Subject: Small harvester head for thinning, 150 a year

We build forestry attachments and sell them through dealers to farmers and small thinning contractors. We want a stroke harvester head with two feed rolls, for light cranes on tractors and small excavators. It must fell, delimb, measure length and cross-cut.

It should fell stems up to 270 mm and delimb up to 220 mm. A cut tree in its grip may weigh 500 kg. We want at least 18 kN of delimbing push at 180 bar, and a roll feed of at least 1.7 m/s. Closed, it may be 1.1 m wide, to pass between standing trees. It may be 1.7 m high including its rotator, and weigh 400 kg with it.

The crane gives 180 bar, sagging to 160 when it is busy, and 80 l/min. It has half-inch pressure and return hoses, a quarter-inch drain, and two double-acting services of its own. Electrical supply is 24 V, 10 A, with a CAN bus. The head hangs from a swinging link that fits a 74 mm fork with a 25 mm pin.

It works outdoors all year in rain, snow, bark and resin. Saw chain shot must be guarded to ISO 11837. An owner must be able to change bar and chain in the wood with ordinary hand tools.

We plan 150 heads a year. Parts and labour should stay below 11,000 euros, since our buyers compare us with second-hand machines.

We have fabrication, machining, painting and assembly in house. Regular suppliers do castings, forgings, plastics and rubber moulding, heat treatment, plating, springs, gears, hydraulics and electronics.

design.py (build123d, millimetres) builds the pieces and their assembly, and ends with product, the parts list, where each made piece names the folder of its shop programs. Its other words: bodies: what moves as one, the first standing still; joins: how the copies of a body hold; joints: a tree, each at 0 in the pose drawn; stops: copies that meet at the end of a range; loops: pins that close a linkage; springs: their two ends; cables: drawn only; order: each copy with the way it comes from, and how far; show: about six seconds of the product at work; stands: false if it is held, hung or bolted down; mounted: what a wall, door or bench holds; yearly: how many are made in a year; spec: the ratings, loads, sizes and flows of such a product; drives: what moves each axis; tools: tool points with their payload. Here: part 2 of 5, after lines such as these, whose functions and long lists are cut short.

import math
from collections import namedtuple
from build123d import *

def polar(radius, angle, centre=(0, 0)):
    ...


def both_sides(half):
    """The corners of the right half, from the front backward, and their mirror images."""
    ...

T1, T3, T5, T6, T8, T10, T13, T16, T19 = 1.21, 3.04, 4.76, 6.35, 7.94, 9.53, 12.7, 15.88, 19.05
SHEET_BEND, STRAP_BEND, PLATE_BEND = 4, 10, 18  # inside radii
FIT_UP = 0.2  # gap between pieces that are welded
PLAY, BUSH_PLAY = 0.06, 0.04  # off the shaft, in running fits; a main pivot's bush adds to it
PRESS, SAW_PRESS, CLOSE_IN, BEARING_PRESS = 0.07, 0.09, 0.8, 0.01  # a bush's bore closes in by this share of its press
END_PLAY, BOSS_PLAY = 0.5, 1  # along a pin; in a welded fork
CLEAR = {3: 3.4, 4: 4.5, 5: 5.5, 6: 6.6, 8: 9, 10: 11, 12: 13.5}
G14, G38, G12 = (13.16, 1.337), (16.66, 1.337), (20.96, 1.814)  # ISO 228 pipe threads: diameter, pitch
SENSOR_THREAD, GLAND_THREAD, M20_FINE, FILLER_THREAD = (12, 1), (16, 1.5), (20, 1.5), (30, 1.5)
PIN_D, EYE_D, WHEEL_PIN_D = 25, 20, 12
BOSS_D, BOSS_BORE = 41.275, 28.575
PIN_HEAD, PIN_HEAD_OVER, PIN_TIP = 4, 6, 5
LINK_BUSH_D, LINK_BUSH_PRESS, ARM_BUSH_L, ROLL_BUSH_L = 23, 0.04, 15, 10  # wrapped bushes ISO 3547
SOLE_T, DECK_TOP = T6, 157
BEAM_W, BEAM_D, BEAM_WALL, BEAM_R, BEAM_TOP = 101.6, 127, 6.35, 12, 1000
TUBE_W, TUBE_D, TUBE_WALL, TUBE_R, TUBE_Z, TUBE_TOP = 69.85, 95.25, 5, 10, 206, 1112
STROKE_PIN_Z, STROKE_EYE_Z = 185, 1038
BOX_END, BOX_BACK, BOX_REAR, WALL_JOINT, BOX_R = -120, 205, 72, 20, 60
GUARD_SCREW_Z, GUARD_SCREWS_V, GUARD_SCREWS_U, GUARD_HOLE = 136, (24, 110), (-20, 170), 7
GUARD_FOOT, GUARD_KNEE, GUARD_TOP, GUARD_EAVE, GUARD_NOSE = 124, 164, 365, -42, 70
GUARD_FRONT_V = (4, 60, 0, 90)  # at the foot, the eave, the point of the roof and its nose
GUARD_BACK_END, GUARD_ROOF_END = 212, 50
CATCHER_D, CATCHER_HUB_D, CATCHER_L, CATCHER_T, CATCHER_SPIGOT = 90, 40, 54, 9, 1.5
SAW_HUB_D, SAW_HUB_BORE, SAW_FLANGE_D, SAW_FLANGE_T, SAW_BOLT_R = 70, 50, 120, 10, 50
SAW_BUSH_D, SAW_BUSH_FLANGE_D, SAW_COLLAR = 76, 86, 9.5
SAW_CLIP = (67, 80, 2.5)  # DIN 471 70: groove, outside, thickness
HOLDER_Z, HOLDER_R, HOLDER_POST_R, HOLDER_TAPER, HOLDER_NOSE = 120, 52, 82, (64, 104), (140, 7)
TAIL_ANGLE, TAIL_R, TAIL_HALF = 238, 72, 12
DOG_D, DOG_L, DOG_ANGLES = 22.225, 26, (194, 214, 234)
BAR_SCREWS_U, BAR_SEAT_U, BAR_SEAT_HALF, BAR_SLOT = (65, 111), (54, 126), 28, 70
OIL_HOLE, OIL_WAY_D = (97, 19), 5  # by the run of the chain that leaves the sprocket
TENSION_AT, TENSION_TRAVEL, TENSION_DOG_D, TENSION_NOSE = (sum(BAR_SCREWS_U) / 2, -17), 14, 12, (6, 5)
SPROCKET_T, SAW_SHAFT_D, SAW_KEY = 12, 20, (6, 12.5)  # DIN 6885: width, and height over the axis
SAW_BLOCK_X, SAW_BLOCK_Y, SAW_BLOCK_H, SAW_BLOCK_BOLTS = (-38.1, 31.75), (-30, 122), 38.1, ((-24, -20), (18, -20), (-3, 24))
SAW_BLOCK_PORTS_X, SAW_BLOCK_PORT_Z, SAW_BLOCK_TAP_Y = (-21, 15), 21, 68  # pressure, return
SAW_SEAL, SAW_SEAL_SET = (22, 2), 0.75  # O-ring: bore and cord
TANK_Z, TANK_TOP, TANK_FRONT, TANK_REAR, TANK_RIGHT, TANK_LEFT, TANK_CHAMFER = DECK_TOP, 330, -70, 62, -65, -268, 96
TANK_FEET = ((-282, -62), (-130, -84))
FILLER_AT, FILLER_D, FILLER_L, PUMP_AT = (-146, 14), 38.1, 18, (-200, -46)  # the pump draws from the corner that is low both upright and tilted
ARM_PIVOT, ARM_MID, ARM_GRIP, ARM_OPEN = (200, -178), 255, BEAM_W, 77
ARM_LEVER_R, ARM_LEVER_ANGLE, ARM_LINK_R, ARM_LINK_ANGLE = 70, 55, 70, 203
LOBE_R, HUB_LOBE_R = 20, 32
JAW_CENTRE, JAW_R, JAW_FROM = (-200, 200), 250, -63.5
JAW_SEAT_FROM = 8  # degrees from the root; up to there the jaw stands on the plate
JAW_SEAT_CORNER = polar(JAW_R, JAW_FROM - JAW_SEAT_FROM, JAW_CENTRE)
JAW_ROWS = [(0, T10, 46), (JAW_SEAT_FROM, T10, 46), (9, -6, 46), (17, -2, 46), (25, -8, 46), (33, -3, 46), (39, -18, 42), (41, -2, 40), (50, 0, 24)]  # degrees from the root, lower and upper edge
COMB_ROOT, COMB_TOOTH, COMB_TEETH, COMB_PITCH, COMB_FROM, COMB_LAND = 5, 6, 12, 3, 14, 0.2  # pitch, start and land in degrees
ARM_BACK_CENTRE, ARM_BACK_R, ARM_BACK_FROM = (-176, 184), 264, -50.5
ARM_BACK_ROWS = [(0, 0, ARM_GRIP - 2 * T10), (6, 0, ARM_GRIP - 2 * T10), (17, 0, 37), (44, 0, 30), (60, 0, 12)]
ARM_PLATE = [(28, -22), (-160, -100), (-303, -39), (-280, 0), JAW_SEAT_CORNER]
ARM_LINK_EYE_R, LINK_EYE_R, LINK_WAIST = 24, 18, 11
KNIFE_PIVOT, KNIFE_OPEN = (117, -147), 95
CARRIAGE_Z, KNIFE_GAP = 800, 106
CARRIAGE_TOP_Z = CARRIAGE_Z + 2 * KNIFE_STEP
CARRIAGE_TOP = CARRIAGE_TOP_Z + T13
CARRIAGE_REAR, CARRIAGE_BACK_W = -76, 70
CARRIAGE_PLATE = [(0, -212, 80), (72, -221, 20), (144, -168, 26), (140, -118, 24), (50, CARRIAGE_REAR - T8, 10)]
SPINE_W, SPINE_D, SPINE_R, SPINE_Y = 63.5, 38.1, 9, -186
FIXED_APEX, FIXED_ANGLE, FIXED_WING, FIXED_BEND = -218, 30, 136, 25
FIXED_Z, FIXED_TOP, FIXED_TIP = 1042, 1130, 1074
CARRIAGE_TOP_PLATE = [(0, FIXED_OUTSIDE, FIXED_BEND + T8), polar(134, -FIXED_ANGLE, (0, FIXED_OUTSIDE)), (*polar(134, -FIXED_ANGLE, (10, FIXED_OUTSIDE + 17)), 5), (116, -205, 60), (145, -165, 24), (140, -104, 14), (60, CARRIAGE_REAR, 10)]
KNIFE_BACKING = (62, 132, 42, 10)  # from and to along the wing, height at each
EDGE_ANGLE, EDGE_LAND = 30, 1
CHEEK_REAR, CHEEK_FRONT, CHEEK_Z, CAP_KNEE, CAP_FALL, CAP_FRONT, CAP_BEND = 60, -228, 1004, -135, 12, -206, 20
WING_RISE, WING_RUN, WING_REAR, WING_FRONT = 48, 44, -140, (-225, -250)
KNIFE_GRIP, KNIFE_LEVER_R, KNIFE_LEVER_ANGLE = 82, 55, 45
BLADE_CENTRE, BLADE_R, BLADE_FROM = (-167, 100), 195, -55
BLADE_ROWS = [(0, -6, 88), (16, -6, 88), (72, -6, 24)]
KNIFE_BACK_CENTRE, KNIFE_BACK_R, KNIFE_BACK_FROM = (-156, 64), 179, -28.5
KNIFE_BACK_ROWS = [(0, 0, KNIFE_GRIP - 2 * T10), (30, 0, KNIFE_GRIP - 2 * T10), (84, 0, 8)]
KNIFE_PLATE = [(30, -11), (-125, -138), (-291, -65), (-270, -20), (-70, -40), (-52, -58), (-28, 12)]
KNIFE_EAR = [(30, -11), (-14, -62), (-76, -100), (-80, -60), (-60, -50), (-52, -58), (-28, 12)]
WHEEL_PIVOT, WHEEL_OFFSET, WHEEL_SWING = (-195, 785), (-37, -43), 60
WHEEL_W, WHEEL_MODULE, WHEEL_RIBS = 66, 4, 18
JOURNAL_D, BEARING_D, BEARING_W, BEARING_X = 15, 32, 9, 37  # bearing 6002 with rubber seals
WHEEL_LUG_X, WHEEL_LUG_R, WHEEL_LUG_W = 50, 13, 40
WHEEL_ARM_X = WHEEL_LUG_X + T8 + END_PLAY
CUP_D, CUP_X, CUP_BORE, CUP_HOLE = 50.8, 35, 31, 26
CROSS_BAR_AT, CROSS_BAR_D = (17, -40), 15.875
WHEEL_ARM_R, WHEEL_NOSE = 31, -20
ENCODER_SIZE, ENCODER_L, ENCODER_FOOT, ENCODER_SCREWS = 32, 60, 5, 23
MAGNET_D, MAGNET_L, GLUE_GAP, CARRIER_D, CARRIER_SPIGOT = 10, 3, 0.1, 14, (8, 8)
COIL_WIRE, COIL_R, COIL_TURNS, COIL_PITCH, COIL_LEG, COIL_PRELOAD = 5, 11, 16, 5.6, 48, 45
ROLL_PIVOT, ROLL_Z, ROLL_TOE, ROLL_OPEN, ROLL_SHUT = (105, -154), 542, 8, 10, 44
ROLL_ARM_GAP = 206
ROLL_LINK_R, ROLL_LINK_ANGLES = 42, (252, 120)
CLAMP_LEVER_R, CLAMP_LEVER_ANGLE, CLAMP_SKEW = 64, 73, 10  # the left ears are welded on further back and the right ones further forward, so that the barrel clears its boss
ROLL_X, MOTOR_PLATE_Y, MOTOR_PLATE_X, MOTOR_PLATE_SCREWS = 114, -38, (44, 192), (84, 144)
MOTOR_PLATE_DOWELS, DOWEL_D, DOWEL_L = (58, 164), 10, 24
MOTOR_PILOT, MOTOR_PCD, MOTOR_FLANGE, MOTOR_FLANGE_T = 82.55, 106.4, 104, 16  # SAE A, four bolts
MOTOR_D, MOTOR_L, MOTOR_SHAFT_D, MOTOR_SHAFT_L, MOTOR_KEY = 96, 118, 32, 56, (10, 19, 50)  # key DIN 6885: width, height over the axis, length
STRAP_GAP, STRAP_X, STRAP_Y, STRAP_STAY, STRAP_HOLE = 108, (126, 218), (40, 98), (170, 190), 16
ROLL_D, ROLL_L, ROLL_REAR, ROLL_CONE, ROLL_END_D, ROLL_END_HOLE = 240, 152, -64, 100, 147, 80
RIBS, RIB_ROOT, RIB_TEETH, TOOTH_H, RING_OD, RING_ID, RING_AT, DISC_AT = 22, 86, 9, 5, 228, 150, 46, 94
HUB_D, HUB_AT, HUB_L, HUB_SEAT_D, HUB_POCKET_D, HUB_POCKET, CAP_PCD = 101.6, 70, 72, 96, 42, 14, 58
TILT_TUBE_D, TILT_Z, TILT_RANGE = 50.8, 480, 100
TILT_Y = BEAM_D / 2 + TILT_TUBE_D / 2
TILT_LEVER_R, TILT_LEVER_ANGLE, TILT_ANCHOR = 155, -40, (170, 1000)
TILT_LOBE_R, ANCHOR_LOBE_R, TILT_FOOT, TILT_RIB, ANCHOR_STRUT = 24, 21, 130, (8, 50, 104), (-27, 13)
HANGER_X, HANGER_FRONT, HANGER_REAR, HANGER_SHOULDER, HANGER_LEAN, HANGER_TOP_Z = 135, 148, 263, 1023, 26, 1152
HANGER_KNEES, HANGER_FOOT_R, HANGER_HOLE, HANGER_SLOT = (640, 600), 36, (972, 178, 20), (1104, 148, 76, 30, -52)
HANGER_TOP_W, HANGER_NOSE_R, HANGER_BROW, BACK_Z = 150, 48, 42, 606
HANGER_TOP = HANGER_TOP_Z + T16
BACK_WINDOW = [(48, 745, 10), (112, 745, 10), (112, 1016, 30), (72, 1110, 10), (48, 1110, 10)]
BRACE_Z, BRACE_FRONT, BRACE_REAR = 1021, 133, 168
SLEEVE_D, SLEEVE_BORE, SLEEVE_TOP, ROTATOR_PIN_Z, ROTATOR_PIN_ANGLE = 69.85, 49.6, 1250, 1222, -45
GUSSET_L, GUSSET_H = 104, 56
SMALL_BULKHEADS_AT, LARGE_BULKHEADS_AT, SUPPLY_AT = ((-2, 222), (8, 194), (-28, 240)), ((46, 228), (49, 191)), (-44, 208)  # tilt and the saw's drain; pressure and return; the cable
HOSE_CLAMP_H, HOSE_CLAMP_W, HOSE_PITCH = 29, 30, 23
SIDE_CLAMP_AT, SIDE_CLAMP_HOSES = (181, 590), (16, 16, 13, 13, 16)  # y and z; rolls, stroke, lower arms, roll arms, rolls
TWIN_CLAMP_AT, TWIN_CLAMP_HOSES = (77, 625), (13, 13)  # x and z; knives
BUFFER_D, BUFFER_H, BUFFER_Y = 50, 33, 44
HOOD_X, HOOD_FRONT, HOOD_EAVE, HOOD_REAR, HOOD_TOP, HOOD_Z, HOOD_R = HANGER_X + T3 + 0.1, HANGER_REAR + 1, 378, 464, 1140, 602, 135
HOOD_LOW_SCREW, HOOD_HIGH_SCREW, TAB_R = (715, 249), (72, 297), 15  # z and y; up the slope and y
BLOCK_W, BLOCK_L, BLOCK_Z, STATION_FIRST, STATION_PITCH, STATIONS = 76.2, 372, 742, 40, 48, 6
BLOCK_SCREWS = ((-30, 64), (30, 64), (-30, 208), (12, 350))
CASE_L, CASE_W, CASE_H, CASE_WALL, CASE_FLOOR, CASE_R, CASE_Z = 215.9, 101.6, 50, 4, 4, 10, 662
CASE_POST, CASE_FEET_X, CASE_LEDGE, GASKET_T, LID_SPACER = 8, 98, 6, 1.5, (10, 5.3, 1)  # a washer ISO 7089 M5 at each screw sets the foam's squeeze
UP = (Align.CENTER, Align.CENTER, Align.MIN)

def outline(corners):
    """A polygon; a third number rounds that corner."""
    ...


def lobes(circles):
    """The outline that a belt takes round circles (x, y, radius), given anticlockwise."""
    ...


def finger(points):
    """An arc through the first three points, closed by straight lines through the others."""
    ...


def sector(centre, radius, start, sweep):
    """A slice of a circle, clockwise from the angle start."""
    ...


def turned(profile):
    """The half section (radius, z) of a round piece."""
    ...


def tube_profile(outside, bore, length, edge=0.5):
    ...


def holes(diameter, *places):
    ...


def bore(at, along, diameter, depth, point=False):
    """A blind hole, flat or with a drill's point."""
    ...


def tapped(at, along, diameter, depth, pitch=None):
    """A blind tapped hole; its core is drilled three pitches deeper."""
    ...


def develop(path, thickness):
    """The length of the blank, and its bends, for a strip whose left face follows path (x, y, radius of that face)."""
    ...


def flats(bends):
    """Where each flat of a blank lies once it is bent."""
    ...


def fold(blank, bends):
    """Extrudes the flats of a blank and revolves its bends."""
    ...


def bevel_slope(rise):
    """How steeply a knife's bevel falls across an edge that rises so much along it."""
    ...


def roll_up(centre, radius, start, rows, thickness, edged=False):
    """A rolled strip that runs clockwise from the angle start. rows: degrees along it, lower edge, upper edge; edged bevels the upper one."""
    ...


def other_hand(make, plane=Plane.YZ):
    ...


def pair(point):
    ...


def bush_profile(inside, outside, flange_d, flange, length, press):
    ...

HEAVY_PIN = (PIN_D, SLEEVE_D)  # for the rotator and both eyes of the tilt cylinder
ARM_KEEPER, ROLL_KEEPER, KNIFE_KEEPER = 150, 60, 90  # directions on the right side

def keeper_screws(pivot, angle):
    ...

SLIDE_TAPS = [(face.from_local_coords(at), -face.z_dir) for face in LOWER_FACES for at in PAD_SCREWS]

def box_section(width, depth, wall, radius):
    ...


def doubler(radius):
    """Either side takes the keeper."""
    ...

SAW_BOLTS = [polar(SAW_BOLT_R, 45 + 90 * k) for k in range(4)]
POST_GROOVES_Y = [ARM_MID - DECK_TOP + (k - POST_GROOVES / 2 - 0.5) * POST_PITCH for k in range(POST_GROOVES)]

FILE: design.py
# ================================================================ slide and knife carriage
def make_slide_tube():
    """Below the cheeks its four faces are bare of paint and run in grease."""
    with BuildPart() as piece:
        extrude(Plane.XY.offset(TUBE_Z) * box_section(TUBE_W, TUBE_D, TUBE_WALL, TUBE_R), TUBE_TOP - TUBE_Z)
        bore((TUBE_W / 2, 0, STROKE_EYE_Z), (-1, 0, 0), PIN_D, TUBE_W)
        for at, along in SLIDE_TAPS:
            bore(at, along, 6, TUBE_WALL + 1)
    return piece.part


def under_cap(y):
    return TUBE_TOP + (y - CAP_KNEE) * math.tan(math.radians(CAP_FALL))


def make_cheek():
    """Drawn in y and z."""
    with BuildPart() as piece:
        extrude(outline([(CARRIAGE_REAR + FIT_UP, CHEEK_Z), (CHEEK_REAR, CHEEK_Z, 8), (CHEEK_REAR, TUBE_TOP), (CAP_KNEE, TUBE_TOP, CAP_BEND), (CHEEK_FRONT, under_cap(CHEEK_FRONT)),
                         (CHEEK_FRONT, CARRIAGE_TOP), (CARRIAGE_REAR + FIT_UP, CARRIAGE_TOP)]), T16)
        holes(PIN_D, (0, STROKE_EYE_Z))
    return piece.part


CAP_PATH = [(CHEEK_REAR, TUBE_TOP), (CAP_KNEE, TUBE_TOP, CAP_BEND), (CAP_FRONT, under_cap(CAP_FRONT))]
CAP_L, CAP_BENDS = develop(CAP_PATH, T5)


def carriage_cap_blank():
    half = BEAM_W / 2 - T5
    return outline([(0, -half), (CAP_L, -half), (CAP_L, half), (0, half)])


def make_carriage_cap():
    with BuildPart() as piece:
        fold(carriage_cap_blank(), CAP_BENDS)
    return piece.part


def make_carriage_wing():
    slope = math.hypot(WING_RISE, WING_RUN)
    with BuildPart() as piece:
        extrude(outline([(0, WING_FRONT[0]), (slope, WING_FRONT[1]), (slope, WING_REAR), (0, WING_REAR)]), T6)
    return piece.part


def make_carriage_top():
    with BuildPart() as piece:
        extrude(outline(both_sides(CARRIAGE_TOP_PLATE)), T13)
        holes(PIN_D, *pair(KNIFE_PIVOT))
        holes(8, *keeper_screws(KNIFE_PIVOT, KNIFE_KEEPER))
    return piece.part


def make_carriage_plate():
    with BuildPart() as piece:
        extrude(outline(both_sides(CARRIAGE_PLATE)), T13)
        holes(PIN_D, *pair(KNIFE_PIVOT))
    return piece.part


def make_carriage_back():
    with BuildPart() as piece:
        Box(CARRIAGE_BACK_W, CARRIAGE_TOP_Z - CARRIAGE_Z, T8, align=(Align.CENTER, Align.MIN, Align.MIN))
    return piece.part


def make_spine():
    """Takes the twist when a branch stalls the stroke on one knife, so it is solid, with fillet welds of 12 round each end and of 6 in front."""
    with BuildPart() as piece:
        with BuildSketch():
            RectangleRounded(SPINE_W, SPINE_D, SPINE_R)
        extrude(amount=KNIFE_GAP)
    return piece.part


FIXED_PATH = [polar(FIXED_WING, -FIXED_ANGLE, (0, FIXED_APEX)), (0, FIXED_APEX, FIXED_BEND), polar(FIXED_WING, 180 + FIXED_ANGLE, (0, FIXED_APEX))]
FIXED_L, FIXED_BENDS = develop(FIXED_PATH, T8)
FIXED_HIGH, FIXED_LOW = FIXED_TOP - FIXED_Z, FIXED_TIP - FIXED_Z
FIXED_RISE = (FIXED_HIGH - FIXED_LOW) / FIXED_BENDS[0].start


def fixed_knife_blank():
    return outline([(0, 0, 4), (FIXED_L, 0, 4), (FIXED_L, FIXED_LOW), (FIXED_BENDS[0].end, FIXED_HIGH), (FIXED_BENDS[0].start, FIXED_HIGH), (0, FIXED_LOW)])


def make_fixed_knife():
    bend, rise, fall = FIXED_BENDS[0], FIXED_RISE, (T8 + 2 - EDGE_LAND) * bevel_slope(FIXED_RISE)
    with BuildPart() as piece:
        fold(fixed_knife_blank(), FIXED_BENDS)
        for place, tip, inward in zip(flats(FIXED_BENDS), (0, FIXED_L), (1, -1)):  # the bevel of each wing, on its back
            sections = []
            for run in (-10, bend.start + 40):
                x, edge = tip + inward * run, FIXED_LOW + rise * run
                sections.append(place * Face(Wire.make_polygon([(x, edge + fall / 8, EDGE_LAND - (T8 + 2 - EDGE_LAND) / 8), (x, edge - fall, T8 + 2), (x, edge + fall, T8 + 2)])))
            loft(sections, mode=Mode.SUBTRACT)
    return piece.part


def make_knife_backing():
    start, end, high, low = KNIFE_BACKING
    with BuildPart() as piece:
        extrude(outline([(start, 0), (end, 0), (end, low, 4), (start, high, 4)]), T10)
    return piece.part


# ================================================================ knives
KNIFE_EYE = polar(KNIFE_LEVER_R, KNIFE_LEVER_ANGLE)


def knife_plate(front):
    with BuildPart() as piece:
        extrude(finger(front), T10)
        extrude(sector(BLADE_CENTRE, BLADE_R + T8, BLADE_FROM, 90), T10, mode=Mode.SUBTRACT)  # the seat of the blade
        extrude(lobes([(0, 0, HUB_LOBE_R), (*KNIFE_EYE, LOBE_R)]), T10)
        holes(BOSS_D + 2 * FIT_UP, (0, 0))
        holes(EYE_D, KNIFE_EYE)
    return piece.part


def make_knife_plate():
    return knife_plate(KNIFE_PLATE)


def make_knife_ear():
    return knife_plate(KNIFE_EAR)


def make_right_blade():
    with BuildPart() as piece:
        roll_up(BLADE_CENTRE, BLADE_R, BLADE_FROM, BLADE_ROWS, T8, edged=True)
    return piece.part


def make_left_blade():
    return other_hand(make_right_blade)


def make_right_knife_back():
    with BuildPart() as piece:
        roll_up(KNIFE_BACK_CENTRE, KNIFE_BACK_R, KNIFE_BACK_FROM, KNIFE_BACK_ROWS, T6)
    return piece.part


def make_left_knife_back():
    return other_hand(make_right_knife_back)


# ================================================================ lower arms
ARM_EYE, ARM_LINK_EYE = polar(ARM_LEVER_R, ARM_LEVER_ANGLE), polar(ARM_LINK_R, ARM_LINK_ANGLE)
ARM_LINK_ENDS = [(ARM_PIVOT[0] + ARM_LINK_EYE[0], ARM_PIVOT[1] + ARM_LINK_EYE[1]), (-ARM_PIVOT[0] - ARM_EYE[0], ARM_PIVOT[1] + ARM_EYE[1])]


def arm_plate(front=None):
    with BuildPart() as piece:
        if front:
            extrude(finger(front), T10)
            extrude(sector(JAW_CENTRE, JAW_R + T8, JAW_FROM - JAW_SEAT_FROM, 90), T10, mode=Mode.SUBTRACT)  # the seat of the jaw
            extrude(lobes([(*JAW_SEAT_CORNER, 0), (0, 0, HUB_LOBE_R + 4)]), T10)  # one straight edge leads the jaw's pull past the link's hole
        extrude(lobes([(*ARM_LINK_EYE, LOBE_R), (0, 0, HUB_LOBE_R + 4), (*ARM_EYE, LOBE_R)]), T10)
        holes(BOSS_D + 2 * FIT_UP, (0, 0))
        holes(EYE_D, ARM_EYE, ARM_LINK_EYE)
    return piece.part


def make_arm_plate():
    return arm_plate(ARM_PLATE)


def make_arm_ear():
    return arm_plate()


def make_jaw():
    with BuildPart() as piece:
        roll_up(JAW_CENTRE, JAW_R, JAW_FROM, JAW_ROWS, T8)
    return piece.part


COMBS_Z = [y + DECK_TOP - ARM_MID + ARM_GRIP / 2 - T5 / 2 for y in POST_GROOVES_Y[2:4]]  # over the underside of the arm's plate


def make_jaw_comb():
    """Stands on the jaw's face; its teeth bite into the stem and hold it against the stroke."""
    start, root, tip = JAW_FROM - COMB_FROM, JAW_R - COMB_ROOT, JAW_R - COMB_ROOT - COMB_TOOTH
    tooth = ((tip, (COMB_PITCH - COMB_LAND) / 2), (tip, (COMB_PITCH + COMB_LAND) / 2), (root, COMB_PITCH))
    teeth = [polar(radius, start - k * COMB_PITCH - angle, JAW_CENTRE) for k in range(COMB_TEETH) for radius, angle in tooth]
    back = [polar(JAW_R, start - share * COMB_TEETH * COMB_PITCH, JAW_CENTRE) for share in (1, 0.5, 0)]
    with BuildPart() as piece:
        extrude(finger([*back, polar(root, start, JAW_CENTRE), *teeth]), T5, dir=(0, 0, 1))
    return piece.part


def make_arm_back():
    with BuildPart() as piece:
        roll_up(ARM_BACK_CENTRE, ARM_BACK_R, ARM_BACK_FROM, ARM_BACK_ROWS, T6)
    return piece.part


def link(ends, waist, eye_r, thickness):
    length = math.dist(*ends)
    with BuildPart() as piece:
        extrude(outline([(0, -waist), (length, -waist), (length, waist), (0, waist)]), thickness)
        with Locations((0, 0), (length, 0)):
            Cylinder(eye_r, thickness, align=UP)
        fillet(piece.edges().filter_by(Axis.Z).filter_by(lambda edge: abs(abs(edge.center().Y) - waist) < 0.01), 20)
        holes(LINK_BUSH_D, (0, 0), (length, 0))
    return piece.part


def make_arm_link():
    return link(ARM_LINK_ENDS, LINK_WAIST, ARM_LINK_EYE_R, T16)


# ================================================================ roll arms and rolls
CLAMP_EYE = polar(CLAMP_LEVER_R, CLAMP_LEVER_ANGLE)
ROLL_LINK_EYES = [polar(ROLL_LINK_R, angle) for angle in ROLL_LINK_ANGLES]
ROLL_LINK_ENDS = [polar(ROLL_LINK_R, ROLL_LINK_ANGLES[0] + ROLL_TOE, ROLL_PIVOT), polar(ROLL_LINK_R, 180 - ROLL_LINK_ANGLES[1] - ROLL_TOE, pair(ROLL_PIVOT)[1])]
MOTOR_PLATE_MID = MOTOR_PLATE_Y + T19 / 2
MOTOR_PLATE_H = ROLL_ARM_GAP - FIT_UP
MOTOR_BOLTS = [polar(MOTOR_PCD / 2, 45 + 90 * k) for k in range(4)]


def make_roll_arm_plate():
    front, rear = ROLL_LINK_EYES
    with BuildPart() as piece:
        extrude(lobes([(*front, LINK_EYE_R), (MOTOR_PLATE_X[1] - 20, MOTOR_PLATE_MID, 20), (MOTOR_PLATE_SCREWS[1], 8, 16), (*rear, LINK_EYE_R), (0, 0, HUB_LOBE_R + 4)]), T10)
        holes(BOSS_D + 2 * FIT_UP, (0, 0))
        holes(EYE_D, front, rear)
        holes(EYE_D + PIN_HEAD_OVER + 4, polar(CLAMP_LEVER_R, CLAMP_LEVER_ANGLE - CLAMP_SKEW))  # a scallop lets the fork pin pass
        holes(CLEAR[10], *[(x, MOTOR_PLATE_MID) for x in MOTOR_PLATE_SCREWS])
        holes(DOWEL_D, *[(x, MOTOR_PLATE_MID) for x in MOTOR_PLATE_DOWELS])
    return piece.part


def make_clamp_ear():
    with BuildPart() as piece:
        extrude(lobes([(0, 0, HUB_LOBE_R), (*CLAMP_EYE, LOBE_R - 2)]), T10)
        holes(BOSS_D + 2 * FIT_UP, (0, 0))
        holes(EYE_D, CLAMP_EYE)
    return piece.part


def make_roll_link():
    return link(ROLL_LINK_ENDS, LINK_WAIST, LINK_EYE_R, T10)


MOTOR_PLATE_TAPS, MOTOR_PLATE_SEATS = ([((x - ROLL_X, side * MOTOR_PLATE_H / 2, T19 / 2), (0, -side, 0)) for x in row for side in (1, -1)] for row in (MOTOR_PLATE_SCREWS, MOTOR_PLATE_DOWELS))
DOWEL_SEAT = DOWEL_L - T10 + 2


def motor_plate_blank():
    left, right, half = MOTOR_PLATE_X[0] - ROLL_X, MOTOR_PLATE_X[1] - ROLL_X, MOTOR_PLATE_H / 2
    with BuildSketch() as blank:
        add(outline([(left, -half, 4), (right, -half, 20), (right, half, 20), (left, half, 4)]))
        Circle(MOTOR_PILOT / 2, mode=Mode.SUBTRACT)
        with Locations(*MOTOR_BOLTS):
            Circle(CLEAR[12] / 2, mode=Mode.SUBTRACT)
    return blank.sketch


def make_motor_plate():
    with BuildPart() as piece:
        extrude(motor_plate_blank(), T19)
        for at, along in MOTOR_PLATE_TAPS:
            tapped(at, along, 10, 20)
        for at, along in MOTOR_PLATE_SEATS:
            bore(at, along, DOWEL_D, DOWEL_SEAT, point=True)
    return piece.part


STRAP_HALF = STRAP_GAP / 2 + T6
STRAP_PATH = [(STRAP_X[0], STRAP_HALF), (STRAP_X[1], STRAP_HALF, STRAP_BEND + T6), (STRAP_X[1], -STRAP_HALF, STRAP_BEND + T6), (STRAP_X[0], -STRAP_HALF)]
STRAP_L, STRAP_BENDS = develop(STRAP_PATH, T6)


def port_guard_blank():
    """Two stays reach forward from the strap to the motor plate; y is minus the arm's y."""
    near, far, foot = STRAP_STAY[0] - STRAP_X[0], STRAP_STAY[1] - STRAP_X[0], -MOTOR_PLATE_Y - T19
    half = [(0, -STRAP_Y[1], 10), (0, -STRAP_Y[0], 10), (near, -STRAP_Y[0], 8), (near, foot), (far, foot), (far, -STRAP_Y[0], 8)]
    with BuildSketch() as blank:
        add(outline([*half, *[(STRAP_L - c[0], *c[1:]) for c in half[::-1]]]))
        with Locations(*[(x, -sum(STRAP_Y) / 2) for x in (near + 10, STRAP_L - near - 10)]):
            Circle(STRAP_HOLE / 2, mode=Mode.SUBTRACT)
    return blank.sketch


def make_port_guard():
    with BuildPart() as piece:
        fold(port_guard_blank(), STRAP_BENDS)
    return piece.part


RIB_END = ROLL_L - T5


def make_roll_rib():
    """x runs along the roll from its rear rim, y is the radius."""
    tip, pitch = ROLL_D / 2, ROLL_CONE / RIB_TEETH
    teeth = [point for k in range(RIB_TEETH) for point in ((k * pitch, tip), (k * pitch + 2, tip), ((k + 0.5) * pitch + 1, tip - TOOTH_H))]
    with BuildPart() as piece:
        extrude(outline([(0, RIB_ROOT), (DISC_AT + T5 + 2, RIB_ROOT), (RIB_END - 14, HUB_D / 2 + 4), (RIB_END, HUB_D / 2 + 4), (RIB_END, ROLL_END_D / 2 + 2), (ROLL_CONE + 2, tip), (ROLL_CONE, tip), *teeth[::-1]]), T5)
    return piece.part


def slotted_ring(hole):
    with BuildPart() as piece:
        Cylinder(RING_OD / 2, T5, align=UP)
        holes(hole, (0, 0))
        with PolarLocations(RIB_ROOT, RIBS):
            Box(RING_OD / 2, T5 + FIT_UP, T5, align=(Align.MIN, Align.CENTER, Align.MIN), mode=Mode.SUBTRACT)
    return piece.part


def make_roll_ring():
    return slotted_ring(RING_ID)


def make_roll_disc():
    return slotted_ring(HUB_SEAT_D + FIT_UP)


def make_roll_end():
    with BuildPart() as piece:
        Cylinder(ROLL_END_D / 2, T5, align=UP)
        holes(ROLL_END_HOLE, (0, 0))
    return piece.part


HUB_STEP = DISC_AT + T5 - HUB_AT
ROLL_HUB = [(MOTOR_SHAFT_D / 2 + 1, 0), (HUB_SEAT_D / 2 - 1, 0), (HUB_SEAT_D / 2, 1), (HUB_SEAT_D / 2, HUB_STEP), (HUB_D / 2, HUB_STEP), (HUB_D / 2, HUB_L - 1), (HUB_D / 2 - 1, HUB_L),
            (HUB_POCKET_D / 2, HUB_L), (HUB_POCKET_D / 2, HUB_L - HUB_POCKET), (MOTOR_SHAFT_D / 2, HUB_L - HUB_POCKET), (MOTOR_SHAFT_D / 2, 1)]
CAP_SCREWS = [polar(CAP_PCD / 2, 20 + 120 * k) for k in range(3)]


def make_roll_hub():
    with BuildPart() as piece:
        revolve(turned(ROLL_HUB), Axis.Z)
        Box(MOTOR_KEY[1] + 0.3, MOTOR_KEY[0], HUB_L, align=(Align.MIN, Align.CENTER, Align.MIN), mode=Mode.SUBTRACT)  # keyway DIN 6885
        for x, y in CAP_SCREWS:
            tapped((x, y, HUB_L), (0, 0, -1), 8, 14)
    return piece.part


def make_roll_cap():
    with BuildPart() as piece:
        Cylinder(ROLL_END_HOLE / 2 - 1, T3, align=UP)
        holes(CLEAR[8], *CAP_SCREWS)
    return piece.part


# ================================================================ measuring wheel
def make_wheel_lug():
    top = CARRIAGE_Z - WHEEL_PIVOT[1]
    with BuildPart() as piece:
        extrude(lobes([(0, 0, WHEEL_LUG_R), (WHEEL_LUG_W - WHEEL_LUG_R, top, 0), (-WHEEL_LUG_R, top, 0)]), T8)
        holes(WHEEL_PIN_D, (0, 0))
    return piece.part


ENCODER_HOLES = [polar(ENCODER_SCREWS, angle, WHEEL_OFFSET) for angle in (90, 270)]


def make_wheel_arm():
    """Its nose rests under the carriage."""
    top = CARRIAGE_Z - WHEEL_PIVOT[1]
    with BuildPart() as piece:
        extrude(lobes([(*WHEEL_OFFSET, WHEEL_ARM_R), (*CROSS_BAR_AT, 12), (0, 0, WHEEL_LUG_R), (WHEEL_NOSE, top - 4, 4)]), T6)
        holes(WHEEL_PIN_D, (0, 0))
        holes(CLEAR[8], CROSS_BAR_AT)
        holes(CUP_BORE + FIT_UP, WHEEL_OFFSET)
        holes(4, *ENCODER_HOLES)
    return piece.part


CUP_SEAT = BEARING_X + BEARING_W - CUP_X
CUP_L = WHEEL_ARM_X - CUP_X
CUP = [(BEARING_D / 2 + 0.5, 0), (CUP_D / 2 - 1, 0), (CUP_D / 2, 1), (CUP_D / 2, CUP_L), (CUP_BORE / 2, CUP_L), (CUP_BORE / 2, CUP_L + T6 - 1), (CUP_HOLE / 2, CUP_L + T6 - 1),
       (CUP_HOLE / 2, CUP_SEAT + 1), (14, CUP_SEAT + 1), (14, CUP_SEAT), (BEARING_D / 2, CUP_SEAT), (BEARING_D / 2, 0.5)]


def make_bearing_cup():
    with BuildPart() as piece:
        revolve(turned(CUP), Axis.Z)
    return piece.part


WHEEL_R = WHEEL_MODULE * (WHEEL_RIBS + 2) / 2
JOURNAL_R, JOURNAL_END = (JOURNAL_D + BEARING_PRESS) / 2, BEARING_X + BEARING_W + 2
WHEEL_HALF = [(WHEEL_R, WHEEL_W / 2), (9.5, WHEEL_W / 2), (9.5, BEARING_X), (JOURNAL_R, BEARING_X), (JOURNAL_R, JOURNAL_END - 1), (JOURNAL_D / 2 - 1, JOURNAL_END), (0, JOURNAL_END)]
WHEEL = [*[(r, -z) for r, z in WHEEL_HALF[::-1]], *WHEEL_HALF]


def make_measuring_wheel():
    pitch_r = WHEEL_MODULE * WHEEL_RIBS / 2
    base, root = pitch_r * math.cos(math.radians(20)), pitch_r - 1.25 * WHEEL_MODULE
    involute = lambda r: math.degrees(math.tan(math.acos(base / r)) - math.acos(base / r))
    flank = [(r, 90 / WHEEL_RIBS - involute(pitch_r) + involute(r)) for r in (base + (WHEEL_R + 0.5 - base) * (k / 5) ** 1.5 for k in range(6))]
    with BuildSketch() as flute:
        with BuildLine():
            for side in (1, -1):
                Spline(*[polar(r, side * angle + 180 / WHEEL_RIBS) for r, angle in flank])
                Line(*[polar(r, side * flank[0][1] + 180 / WHEEL_RIBS) for r in (root, base)])
            for r, angle in ((root, flank[0][1]), flank[-1]):
                CenterArc((0, 0), r, 180 / WHEEL_RIBS - angle, 2 * angle)
        make_face()
        fillet(flute.vertices().sort_by_distance((0, 0, 0))[:2], 0.45 * WHEEL_MODULE)
    with BuildPart() as piece:
        revolve(turned(WHEEL), Axis.Z)
        extrude([Rot(0, 0, 360 / WHEEL_RIBS * k) * flute.face() for k in range(WHEEL_RIBS)], WHEEL_W / 2, both=True, mode=Mode.SUBTRACT)
        bore((0, 0, JOURNAL_END), (0, 0, -1), CARRIER_SPIGOT[0] + GLUE_GAP, CARRIER_SPIGOT[1] + 1, point=True)  # for the magnet's carrier
    return piece.part


CARRIER_L = WHEEL_ARM_X + T6 - 1 - JOURNAL_END
CARRIER = [(0, -CARRIER_SPIGOT[1]), (CARRIER_SPIGOT[0] / 2 - 0.5, -CARRIER_SPIGOT[1]), (CARRIER_SPIGOT[0] / 2, 0.5 - CARRIER_SPIGOT[1]), (CARRIER_SPIGOT[0] / 2, 0), (CARRIER_D / 2, 0),
           (CARRIER_D / 2, CARRIER_L - 0.5), (CARRIER_D / 2 - 0.5, CARRIER_L), (0, CARRIER_L)]


def make_magnet_carrier():
    """Holds the encoder's magnet clear of the steel of journal and cup."""
    with BuildPart() as piece:
        revolve(turned(CARRIER), Axis.Z)
        bore((0, 0, CARRIER_L), (0, 0, -1), MAGNET_D + GLUE_GAP, MAGNET_L, point=True)
    return piece.part


CROSS_BAR = [(0, -WHEEL_ARM_X), (CROSS_BAR_D / 2 - 0.5, -WHEEL_ARM_X), (CROSS_BAR_D / 2, 0.5 - WHEEL_ARM_X), (CROSS_BAR_D / 2, WHEEL_ARM_X - 0.5), (CROSS_BAR_D / 2 - 0.5, WHEEL_ARM_X), (0, WHEEL_ARM_X)]


def make_cross_bar():
    with BuildPart() as piece:
        revolve(turned(CROSS_BAR), Axis.Z)
        for side in (1, -1):
            tapped((0, 0, side * WHEEL_ARM_X), (0, 0, -side), 8, 14)
    return piece.part


# Directions of the spring's legs: one lies under the carriage, the other on the cross bar.
COIL_TOP_LEG = math.degrees(math.asin((CARRIAGE_Z - WHEEL_PIVOT[1] - COIL_WIRE / 2) / math.hypot(COIL_R, COIL_LEG)) - math.atan2(COIL_R, COIL_LEG))
COIL_BAR_LEG = math.degrees(math.atan2(CROSS_BAR_AT[1], CROSS_BAR_AT[0]) + math.asin((COIL_R + (COIL_WIRE + CROSS_BAR_D) / 2) / math.hypot(*CROSS_BAR_AT)))
COIL_WIND = 360 * COIL_TURNS + 180 + COIL_BAR_LEG - COIL_TOP_LEG
COIL_H = COIL_PITCH * COIL_WIND / 360
COIL_ROOTS = [(*polar(COIL_R, COIL_TOP_LEG + 90), -COIL_H / 2), (*polar(COIL_R, COIL_BAR_LEG - 90), COIL_H / 2)]
COIL_TIPS = [(*polar(COIL_LEG, angle, root), root[2]) for angle, root in zip((COIL_TOP_LEG, COIL_BAR_LEG), COIL_ROOTS)]


def make_wheel_spring():
    with BuildPart() as piece:
        Cylinder(COIL_R + COIL_WIRE / 2 + 0.02, COIL_H + COIL_WIRE + 0.04)
        Cylinder(COIL_R - COIL_WIRE / 2 - 0.02, 2 * COIL_H, mode=Mode.SUBTRACT)
        for root, tip in zip(COIL_ROOTS, COIL_TIPS):
            with Locations(Plane(root, z_dir=Vector(tip) - Vector(root)).location):
                Cylinder(COIL_WIRE / 2, COIL_LEG, align=UP)
    return piece.part


# ================================================================ saw
SAW_CLIP_Z = HOLDER_Z - END_PLAY - SAW_CLIP[2] - DECK_TOP
SAW_HUB_END = SAW_CLIP_Z - 4
SAW_HUB = [(SAW_HUB_BORE / 2, SAW_HUB_END), (SAW_HUB_D / 2 - 1, SAW_HUB_END), ((SAW_HUB_D - PLAY) / 2, SAW_HUB_END + 1), ((SAW_HUB_D - PLAY) / 2, SAW_CLIP_Z - 0.15), (SAW_CLIP[0] / 2, SAW_CLIP_Z - 0.15),
           (SAW_CLIP[0] / 2, SAW_CLIP_Z + SAW_CLIP[2]), ((SAW_HUB_D - PLAY) / 2, SAW_CLIP_Z + SAW_CLIP[2]), ((SAW_HUB_D - PLAY) / 2, 0), (SAW_FLANGE_D / 2, 0), (SAW_FLANGE_D / 2, SAW_FLANGE_T),
           (SAW_HUB_BORE / 2 + 1, SAW_FLANGE_T), (SAW_HUB_BORE / 2, SAW_FLANGE_T - 1)]
SAW_BUSH = bush_profile(SAW_HUB_D, SAW_BUSH_D, SAW_BUSH_FLANGE_D, SAW_COLLAR, T19, SAW_PRESS)


def make_saw_hub():
    with BuildPart() as piece:
        revolve(turned(SAW_HUB), Axis.Z)
        holes(CLEAR[8], *SAW_BOLTS)
    return piece.part


def make_saw_bush():
    with BuildPart() as piece:
        revolve(turned(SAW_BUSH), Axis.Z)
        bore((0, -SAW_BUSH_D / 2 - 1, -T19 / 2), (0, 1, 0), 5, 6)  # for the grease
    return piece.part


OIL_INLET, SAW_GREASE = (OIL_HOLE[0], -BAR_SEAT_HALF, T19 / 2), (0, -HOLDER_R, T19 / 2)  # both M6
OIL_WAY_L = BAR_SEAT_HALF + OIL_HOLE[1] + 1


def bar_holder_blank():
    """Its narrow nose is what the sensor sees, and its tail meets the limiter dog."""
    tongue = [(HOLDER_TAPER[0], BAR_SEAT_HALF), (HOLDER_TAPER[1], BAR_SEAT_HALF, 4), (*HOLDER_NOSE, 6)]
    with BuildSketch() as blank:
        add(lobes([(0, 0, HOLDER_R), (HOLDER_TAPER[0], 0, BAR_SEAT_HALF)]))
        add(outline([*[(c[0], -c[1], *c[2:]) for c in tongue], *tongue[::-1]]))
        add(lobes([(0, 0, TAIL_HALF), (*polar(TAIL_R, TAIL_ANGLE), TAIL_HALF)]))
        for at, diameter in (((0, 0), SAW_BUSH_D), ((HOLDER_POST_R, 0), 12), *[((u, 0), 10) for u in BAR_SCREWS_U]):
            with Locations(at):
                Circle(diameter / 2, mode=Mode.SUBTRACT)
    return blank.sketch


def make_bar_holder():
    with BuildPart() as piece:
        extrude(bar_holder_blank(), T19)
        bore(SAW_GREASE, (0, 1, 0), 6, HOLDER_R / 2)
        bore(OIL_INLET, (0, 1, 0), 6, 8)
        bore(OIL_INLET, (0, 1, 0), OIL_WAY_D, OIL_WAY_L, point=True)
        bore((*OIL_HOLE, 0), (0, 0, 1), OIL_WAY_D, T19 / 2, point=True)
    return piece.part


def bar_jaw_blank():
    with BuildSketch() as blank:
        add(outline([(u, v * BAR_SEAT_HALF, 4) for u, v in ((BAR_SEAT_U[0], -1), (BAR_SEAT_U[1], -1), (BAR_SEAT_U[1], 1), (BAR_SEAT_U[0], 1))]))
        with Locations(*[(u, 0) for u in BAR_SCREWS_U]):
            Circle(CLEAR[10] / 2, mode=Mode.SUBTRACT)
    return blank.sketch


TENSION_SLOT = (TENSION_TRAVEL + TENSION_DOG_D + 0.2, TENSION_DOG_D + 0.2)
TENSION_SCREW = (BAR_SEAT_U[1], TENSION_AT[1], T19 / 2)


def make_bar_seat():
    with BuildPart() as piece:
        extrude(bar_jaw_blank(), T19)
        holes(OIL_WAY_D, OIL_HOLE)
        with BuildSketch():
            with Locations(TENSION_AT):
                SlotOverall(*TENSION_SLOT)
        extrude(amount=T19, mode=Mode.SUBTRACT)
        bore(TENSION_SCREW, (-1, 0, 0), CLEAR[6], BAR_SEAT_U[1] - TENSION_AT[0])
    return piece.part


def make_bar_clamp():
    with BuildPart() as piece:
        extrude(bar_jaw_blank(), T6)
    return piece.part


TENSION_DOG = [(0, -TENSION_NOSE[1]), (TENSION_NOSE[0] / 2 - 0.5, -TENSION_NOSE[1]), (TENSION_NOSE[0] / 2, 0.5 - TENSION_NOSE[1]), (TENSION_NOSE[0] / 2, 0.2), (TENSION_DOG_D / 2, 0.2),
               (TENSION_DOG_D / 2, T19 - 1), (TENSION_DOG_D / 2 - 0.5, T19 - 0.5), (0, T19 - 0.5)]


def make_tension_dog():
    """A screw draws it along its slot in the bar seat, and its nose takes the bar along."""
    with BuildPart() as piece:
        revolve(turned(TENSION_DOG), Axis.Z)
        bore((TENSION_DOG_D / 2, 0, T19 / 2), (-1, 0, 0), 6, TENSION_DOG_D)
    return piece.part


DOG = [(0, -DOG_L), (DOG_D / 2 - 1, -DOG_L), (DOG_D / 2, 1 - DOG_L), (DOG_D / 2, -0.5), (DOG_D / 2 - 0.5, 0), (0, 0)]


def make_limiter_dog():
    with BuildPart() as piece:
        revolve(turned(DOG), Axis.Z)
        tapped((0, 0, 0), (0, 0, -1), 10, 15)
    return piece.part


CATCHER = [(CLEAR[8] / 2, -CATCHER_SPIGOT), ((SAW_SHAFT_D - PLAY) / 2, -CATCHER_SPIGOT), ((SAW_SHAFT_D - PLAY) / 2, 0), (CATCHER_HUB_D / 2, 0), (CATCHER_HUB_D / 2, CATCHER_L - CATCHER_T),
           (CATCHER_D / 2 - 1, CATCHER_L - CATCHER_T), (CATCHER_D / 2, CATCHER_L - CATCHER_T + 1), (CATCHER_D / 2, CATCHER_L - 1), (CATCHER_D / 2 - 1, CATCHER_L), (CLEAR[8] / 2, CATCHER_L)]


def make_chain_catcher():
    """A spool that clamps the sprocket and winds up a chain that has jumped off."""
    with BuildPart() as piece:
        revolve(turned(CATCHER), Axis.Z)
    return piece.part

# The pressure and the return line enter at the rear end and drop into the motor; the return goes past the valve, straight to the tank gallery.
# A branch from the pressure line feeds the swing cylinder through a reducing valve and a flow regulator; the valve's other port brings the bar home and holds it there.
SAW_BLOCK_PORTS = [((x, SAW_BLOCK_Y[1], SAW_BLOCK_PORT_Z), (0, -1, 0)) for x in SAW_BLOCK_PORTS_X]
SAW_BLOCK_TAP = (SAW_BLOCK_PORTS_X[0], SAW_BLOCK_TAP_Y, 0)
SAW_GALLERY_D, SAW_GALLERY_L, SAW_DROP_D, SAW_BRANCH_D = 14, SAW_BLOCK_Y[1] + 4, 16, 8
SAW_SEAL_D, SAW_SEAL_DEEP = SAW_SEAL[0] + 2 * SAW_SEAL[1], SAW_SEAL[1] * SAW_SEAL_SET


def make_saw_block():
    with BuildPart() as piece:
        with Locations((SAW_BLOCK_X[0], SAW_BLOCK_Y[0])):
            Box(SAW_BLOCK_X[1] - SAW_BLOCK_X[0], SAW_BLOCK_Y[1] - SAW_BLOCK_Y[0], SAW_BLOCK_H, align=Align.MIN)
        holes(CLEAR[8], *SAW_BLOCK_BOLTS)
        for at, along in SAW_BLOCK_PORTS:
            tapped(at, along, G12[0], 13, G12[1])
            bore(at, along, SAW_GALLERY_D, SAW_GALLERY_L, point=True)
            bore((at[0], 0, 0), (0, 0, 1), SAW_SEAL_D, SAW_SEAL_DEEP)
            bore((at[0], 0, 0), (0, 0, 1), SAW_DROP_D, SAW_BLOCK_PORT_Z + 1, point=True)
        tapped(SAW_BLOCK_TAP, (0, 0, 1), G14[0], 13, G14[1])
        bore(SAW_BLOCK_TAP, (0, 0, 1), SAW_BRANCH_D, SAW_BLOCK_PORT_Z, point=True)
    return piece.part


GUARD_U, GUARD_V = BOX_END - T3, BOX_BACK
GUARD_PATH = [(GUARD_U, GUARD_FOOT), (GUARD_U, GUARD_KNEE, SHEET_BEND + T3), (GUARD_EAVE, GUARD_TOP, SHEET_BEND + T3), (GUARD_NOSE, GUARD_TOP)]
GUARD_L, GUARD_BENDS = develop(GUARD_PATH, T3)


def saw_guard_blank():
    """y is minus v."""
    (knee, eave), (foot_v, eave_v, point_v, nose_v) = GUARD_BENDS, GUARD_FRONT_V
    with BuildSketch() as blank:
        add(outline([(0, -GUARD_V), (GUARD_L - GUARD_NOSE + GUARD_ROOF_END, -GUARD_V), (GUARD_L, -nose_v, 20), (GUARD_L - GUARD_NOSE, -point_v, 20), (eave.end, -eave_v), (eave.start, -eave_v), (knee.end, -foot_v), (0, -foot_v, 6)]))
        with Locations(*[(GUARD_SCREW_Z - GUARD_FOOT, -v) for v in GUARD_SCREWS_V]):
            Circle(GUARD_HOLE / 2, mode=Mode.SUBTRACT)
    return blank.sketch


def make_saw_guard():
    with BuildPart() as piece:
        fold(saw_guard_blank(), GUARD_BENDS)
    return piece.part


def make_guard_back():
    """Drawn in u and z."""
    with BuildPart() as piece:
        extrude(outline([(GUARD_U, GUARD_FOOT), (GUARD_BACK_END, GUARD_FOOT, 6), (GUARD_BACK_END, TANK_TOP, 6), (GUARD_ROOF_END + 60, TANK_TOP, 20), (GUARD_ROOF_END, GUARD_TOP), (GUARD_EAVE, GUARD_TOP, SHEET_BEND + T3), (GUARD_U, GUARD_KNEE)]), T3)
        holes(GUARD_HOLE, *[(u, GUARD_SCREW_Z) for u in GUARD_SCREWS_U])
    return piece.part


TANK_R, TANK_H = SHEET_BEND + T3, TANK_TOP - TANK_Z - T3 - T5
TANK_CORNERS = [(TANK_LEFT, TANK_FRONT, TANK_R), (TANK_LEFT, TANK_REAR - TANK_CHAMFER, TANK_R), (TANK_LEFT + TANK_CHAMFER, TANK_REAR, TANK_R), (TANK_RIGHT, TANK_REAR, TANK_R), (TANK_RIGHT, TANK_FRONT, TANK_R)]
TANK_BACK_PATH = [(TANK_LEFT, TANK_FRONT + T3), *TANK_CORNERS[1:3], (TANK_RIGHT - T3, TANK_REAR)]
TANK_FRONT_PATH = [(TANK_RIGHT, TANK_REAR), TANK_CORNERS[4], (TANK_LEFT, TANK_FRONT)]
TANK_BACK_L, TANK_BACK_BENDS = develop(TANK_BACK_PATH, T3)
TANK_FRONT_L, TANK_FRONT_BENDS = develop(TANK_FRONT_PATH, T3)
TANK_PLAN = [TANK_CORNERS[0][:2], *TANK_CORNERS[1:3], TANK_CORNERS[3][:2], TANK_CORNERS[4]]


def tank_wall_blank(length):
    return outline([(0, 0), (length, 0), (length, TANK_H), (0, TANK_H)])


def make_tank_back():
    with BuildPart() as piece:
        fold(tank_wall_blank(TANK_BACK_L), TANK_BACK_BENDS)
    return piece.part


def make_tank_front():
    with BuildPart() as piece:
        fold(tank_wall_blank(TANK_FRONT_L), TANK_FRONT_BENDS)
    return piece.part


def make_tank_floor():
    with BuildPart() as piece:
        extrude(outline(TANK_PLAN), T5)
        for (x, y), (dx, dy) in zip(TANK_FEET, ((24, 0), (0, 24))):
            extrude(lobes([(x, y, 12), (x + dx, y + dy, 12)]), T5)
        holes(CLEAR[8], *TANK_FEET)
    return piece.part


def make_tank_lid():
    with BuildPart() as piece:
        extrude(outline(TANK_PLAN), T3)
        holes(FILLER_D + 2 * FIT_UP, FILLER_AT, PUMP_AT)
    return piece.part


TANK_NECK = [(FILLER_THREAD[0] / 2, 0), (FILLER_D / 2 - 0.5, 0), (FILLER_D / 2, 0.5), (FILLER_D / 2, FILLER_L - 0.5), (FILLER_D / 2 - 0.5, FILLER_L), (FILLER_THREAD[0] / 2, FILLER_L)]


def make_tank_neck():
    with BuildPart() as piece:
        revolve(turned(TANK_NECK), Axis.Z)
    return piece.part


# ================================================================ hanger and hood; side plates are drawn in z and y
LEAN = math.radians(HANGER_LEAN)
HANGER_L, HANGER_BENDS = develop([(0, 0), (HANGER_SHOULDER, 0, PLATE_BEND + T8), (HANGER_TOP_Z, (HANGER_SHOULDER - HANGER_TOP_Z) * math.tan(LEAN))], T8)
HANGER_TAB = (HANGER_BENDS[0].end - (PLATE_BEND + T8) * math.tan(LEAN / 2) + HOOD_HIGH_SCREW[0], HOOD_HIGH_SCREW[1])
TILT_KEEPER, TILT_DOUBLER_R = 20, 27  # degrees back from upright


def clamp_lines(hoses):
    return [(k - (len(hoses) - 1) / 2) * HOSE_PITCH for k in range(len(hoses))]


def clamp_screws(hoses):
    """One between the outer two hoses at each end."""
    return sorted({side * (len(hoses) - 2) * HOSE_PITCH / 2 for side in (1, -1)})


def hanger_side_blank():
    shoulder, (slot_z, slot_y, slot_l, slot_w, slot_angle) = HANGER_BENDS[0], HANGER_SLOT
    with BuildSketch() as blank:
        add(lobes([(TILT_Z, TILT_Y, HANGER_FOOT_R), (HANGER_KNEES[0], HANGER_FRONT, 0), (HANGER_KNEES[1], HANGER_REAR, 0)]))
        add(outline([(HANGER_KNEES[0], HANGER_FRONT), (shoulder.end, HANGER_FRONT), (HANGER_L - 8, HANGER_BROW), (HANGER_L, HANGER_BROW), (HANGER_L, HANGER_REAR), (HANGER_KNEES[1], HANGER_REAR)]))
        add(lobes([(*HANGER_TAB, TAB_R), (HANGER_TAB[0], HANGER_REAR - TAB_R, TAB_R)]))
        with Locations((slot_z, slot_y)):
            SlotOverall(slot_l, slot_w, rotation=slot_angle, mode=Mode.SUBTRACT)
        for place, diameter in ((HANGER_HOLE[:2], HANGER_HOLE[2]), ((TILT_Z, TILT_Y), PIN_D), (HANGER_TAB, 8), (HOOD_LOW_SCREW, 8),
                                *[((SIDE_CLAMP_AT[1], SIDE_CLAMP_AT[0] + y), 5) for y in clamp_screws(SIDE_CLAMP_HOSES)]):
            with Locations(place):
                Circle(diameter / 2, mode=Mode.SUBTRACT)
    return blank.sketch


def make_right_hanger_side():
    with BuildPart() as piece:
        fold(hanger_side_blank(), HANGER_BENDS)
    return piece.part


def make_left_hanger_side():
    return other_hand(make_right_hanger_side, Plane.XY)


def make_tilt_doubler():
    return doubler(TILT_DOUBLER_R)


BULKHEADS = [*[(at, G14) for at in SMALL_BULKHEADS_AT], *[(at, G12) for at in LARGE_BULKHEADS_AT]]
BULKHEAD_HOLES = {G14: 13.5, G12: 21.5}


def make_hanger_top():
    half = HANGER_TOP_W / 2
    with BuildPart() as piece:
        extrude(lobes([(0, 0, HANGER_NOSE_R), (half - 6, HANGER_BROW + 4, 6), (half, HANGER_REAR, 0), (-half, HANGER_REAR, 0), (6 - half, HANGER_BROW + 4, 6)]), T16)
        holes(10, (0, BUFFER_Y))
        holes(GLAND_THREAD[0], SUPPLY_AT)
        for at, thread in BULKHEADS:
            holes(BULKHEAD_HOLES[thread], at)
    return piece.part


CASE_FEET = [(side * CASE_FEET_X, 0) for side in (1, -1)]
INNER_SHOULDER = (HANGER_X - T8, HANGER_SHOULDER - T8 * math.tan(LEAN / 2))


def make_hanger_back():
    """Drawn in x and z."""
    half, shoulder = INNER_SHOULDER
    with BuildPart() as piece:
        extrude(outline(both_sides([(half, BACK_Z), (half, shoulder, PLATE_BEND), (half - (HANGER_TOP_Z - shoulder) * math.tan(LEAN), HANGER_TOP_Z)])), T6)
        for side in (1, -1):
            extrude(outline([(side * x, z, radius) for x, z, radius in BACK_WINDOW]), T6, mode=Mode.SUBTRACT)
        holes(CLEAR[8], *[(x, BLOCK_Z + z) for x, z in BLOCK_SCREWS])
        holes(CLEAR[6], *[(x, CASE_Z + z) for x, z in CASE_FEET])
        holes(5, *pair(TWIN_CLAMP_AT))
    return piece.part


def make_anchor_lug():
    """Drawn in y and z about the pin: a strut takes the cylinder's force up to the top plate, and a tie holds it off the back."""
    back, top, (front, rear), r = HANGER_REAR - T6 - TILT_ANCHOR[0], HANGER_TOP_Z - TILT_ANCHOR[1], ANCHOR_STRUT, ANCHOR_LOBE_R
    with BuildPart() as piece:
        extrude(outline([(front, -r, r), (back, -r), (back, r), (r, r, 15), (rear, top), (front, top)]), T10)
        holes(PIN_D, (0, 0))
    return piece.part


def make_hanger_brace():
    """Joins the sides at the front of their bends, which the load would pull straight; its slots take the anchor lugs."""
    half = INNER_SHOULDER[0] - (BRACE_Z + T6 - INNER_SHOULDER[1]) * math.tan(LEAN)
    lug = ((HEAVY_PIN[1] - T10) / 2, TILT_ANCHOR[0] + ANCHOR_STRUT[0])
    with BuildPart() as piece:
        extrude(outline(both_sides([(HEAVY_PIN[1] / 2 + T10, BRACE_FRONT, 40), (half, HANGER_FRONT), (half, BRACE_REAR)])), T6)
        with Locations(*pair(lug)):
            Box(T10 + 2 * FIT_UP, BRACE_REAR - BRACE_FRONT, T6, align=(Align.CENTER, Align.MIN, Align.MIN), mode=Mode.SUBTRACT)
    return piece.part


SLEEVE = tube_profile(SLEEVE_D, SLEEVE_BORE, SLEEVE_TOP - HANGER_TOP, 1)


def make_sleeve():
    with BuildPart() as piece:
        revolve(turned(SLEEVE), Axis.Z)
        bore((SLEEVE_D / 2, 0, ROTATOR_PIN_Z - HANGER_TOP), (-1, 0, 0), PIN_D, SLEEVE_D)
        bore((0, SLEEVE_D / 2, 8), (0, -1, 0), 6, SLEEVE_D / 2)  # drain
    return piece.part


def make_gusset():
    with BuildPart() as piece:
        extrude(outline([(0, 0), (GUSSET_L, 0), (GUSSET_L, 6), (8, GUSSET_H), (0, GUSSET_H)]), T13)
    return piece.part


HOOD_SHOULDER = HANGER_SHOULDER + (HOOD_X - HANGER_X) * math.tan(LEAN / 2)
HOOD_SIDE_L, HOOD_SIDE_BENDS = develop([(0, 0), (HOOD_SHOULDER, 0, SHEET_BEND + T3), (HOOD_TOP + 1, (HOOD_SHOULDER - HOOD_TOP - 1) * math.tan(LEAN))], T3)
HOOD_TAB = (HOOD_SIDE_BENDS[0].end - (SHEET_BEND + T3 - HOOD_X + HANGER_X) * math.tan(LEAN / 2) + HOOD_HIGH_SCREW[0], HOOD_HIGH_SCREW[1])
HOOD_PATH = [(HOOD_FRONT, HOOD_TOP), (HOOD_EAVE, HOOD_TOP, SHEET_BEND + T3), (HOOD_REAR, HOOD_SHOULDER, SHEET_BEND + T3), (HOOD_REAR, HOOD_Z, HOOD_R), (HOOD_FRONT, HOOD_Z)]
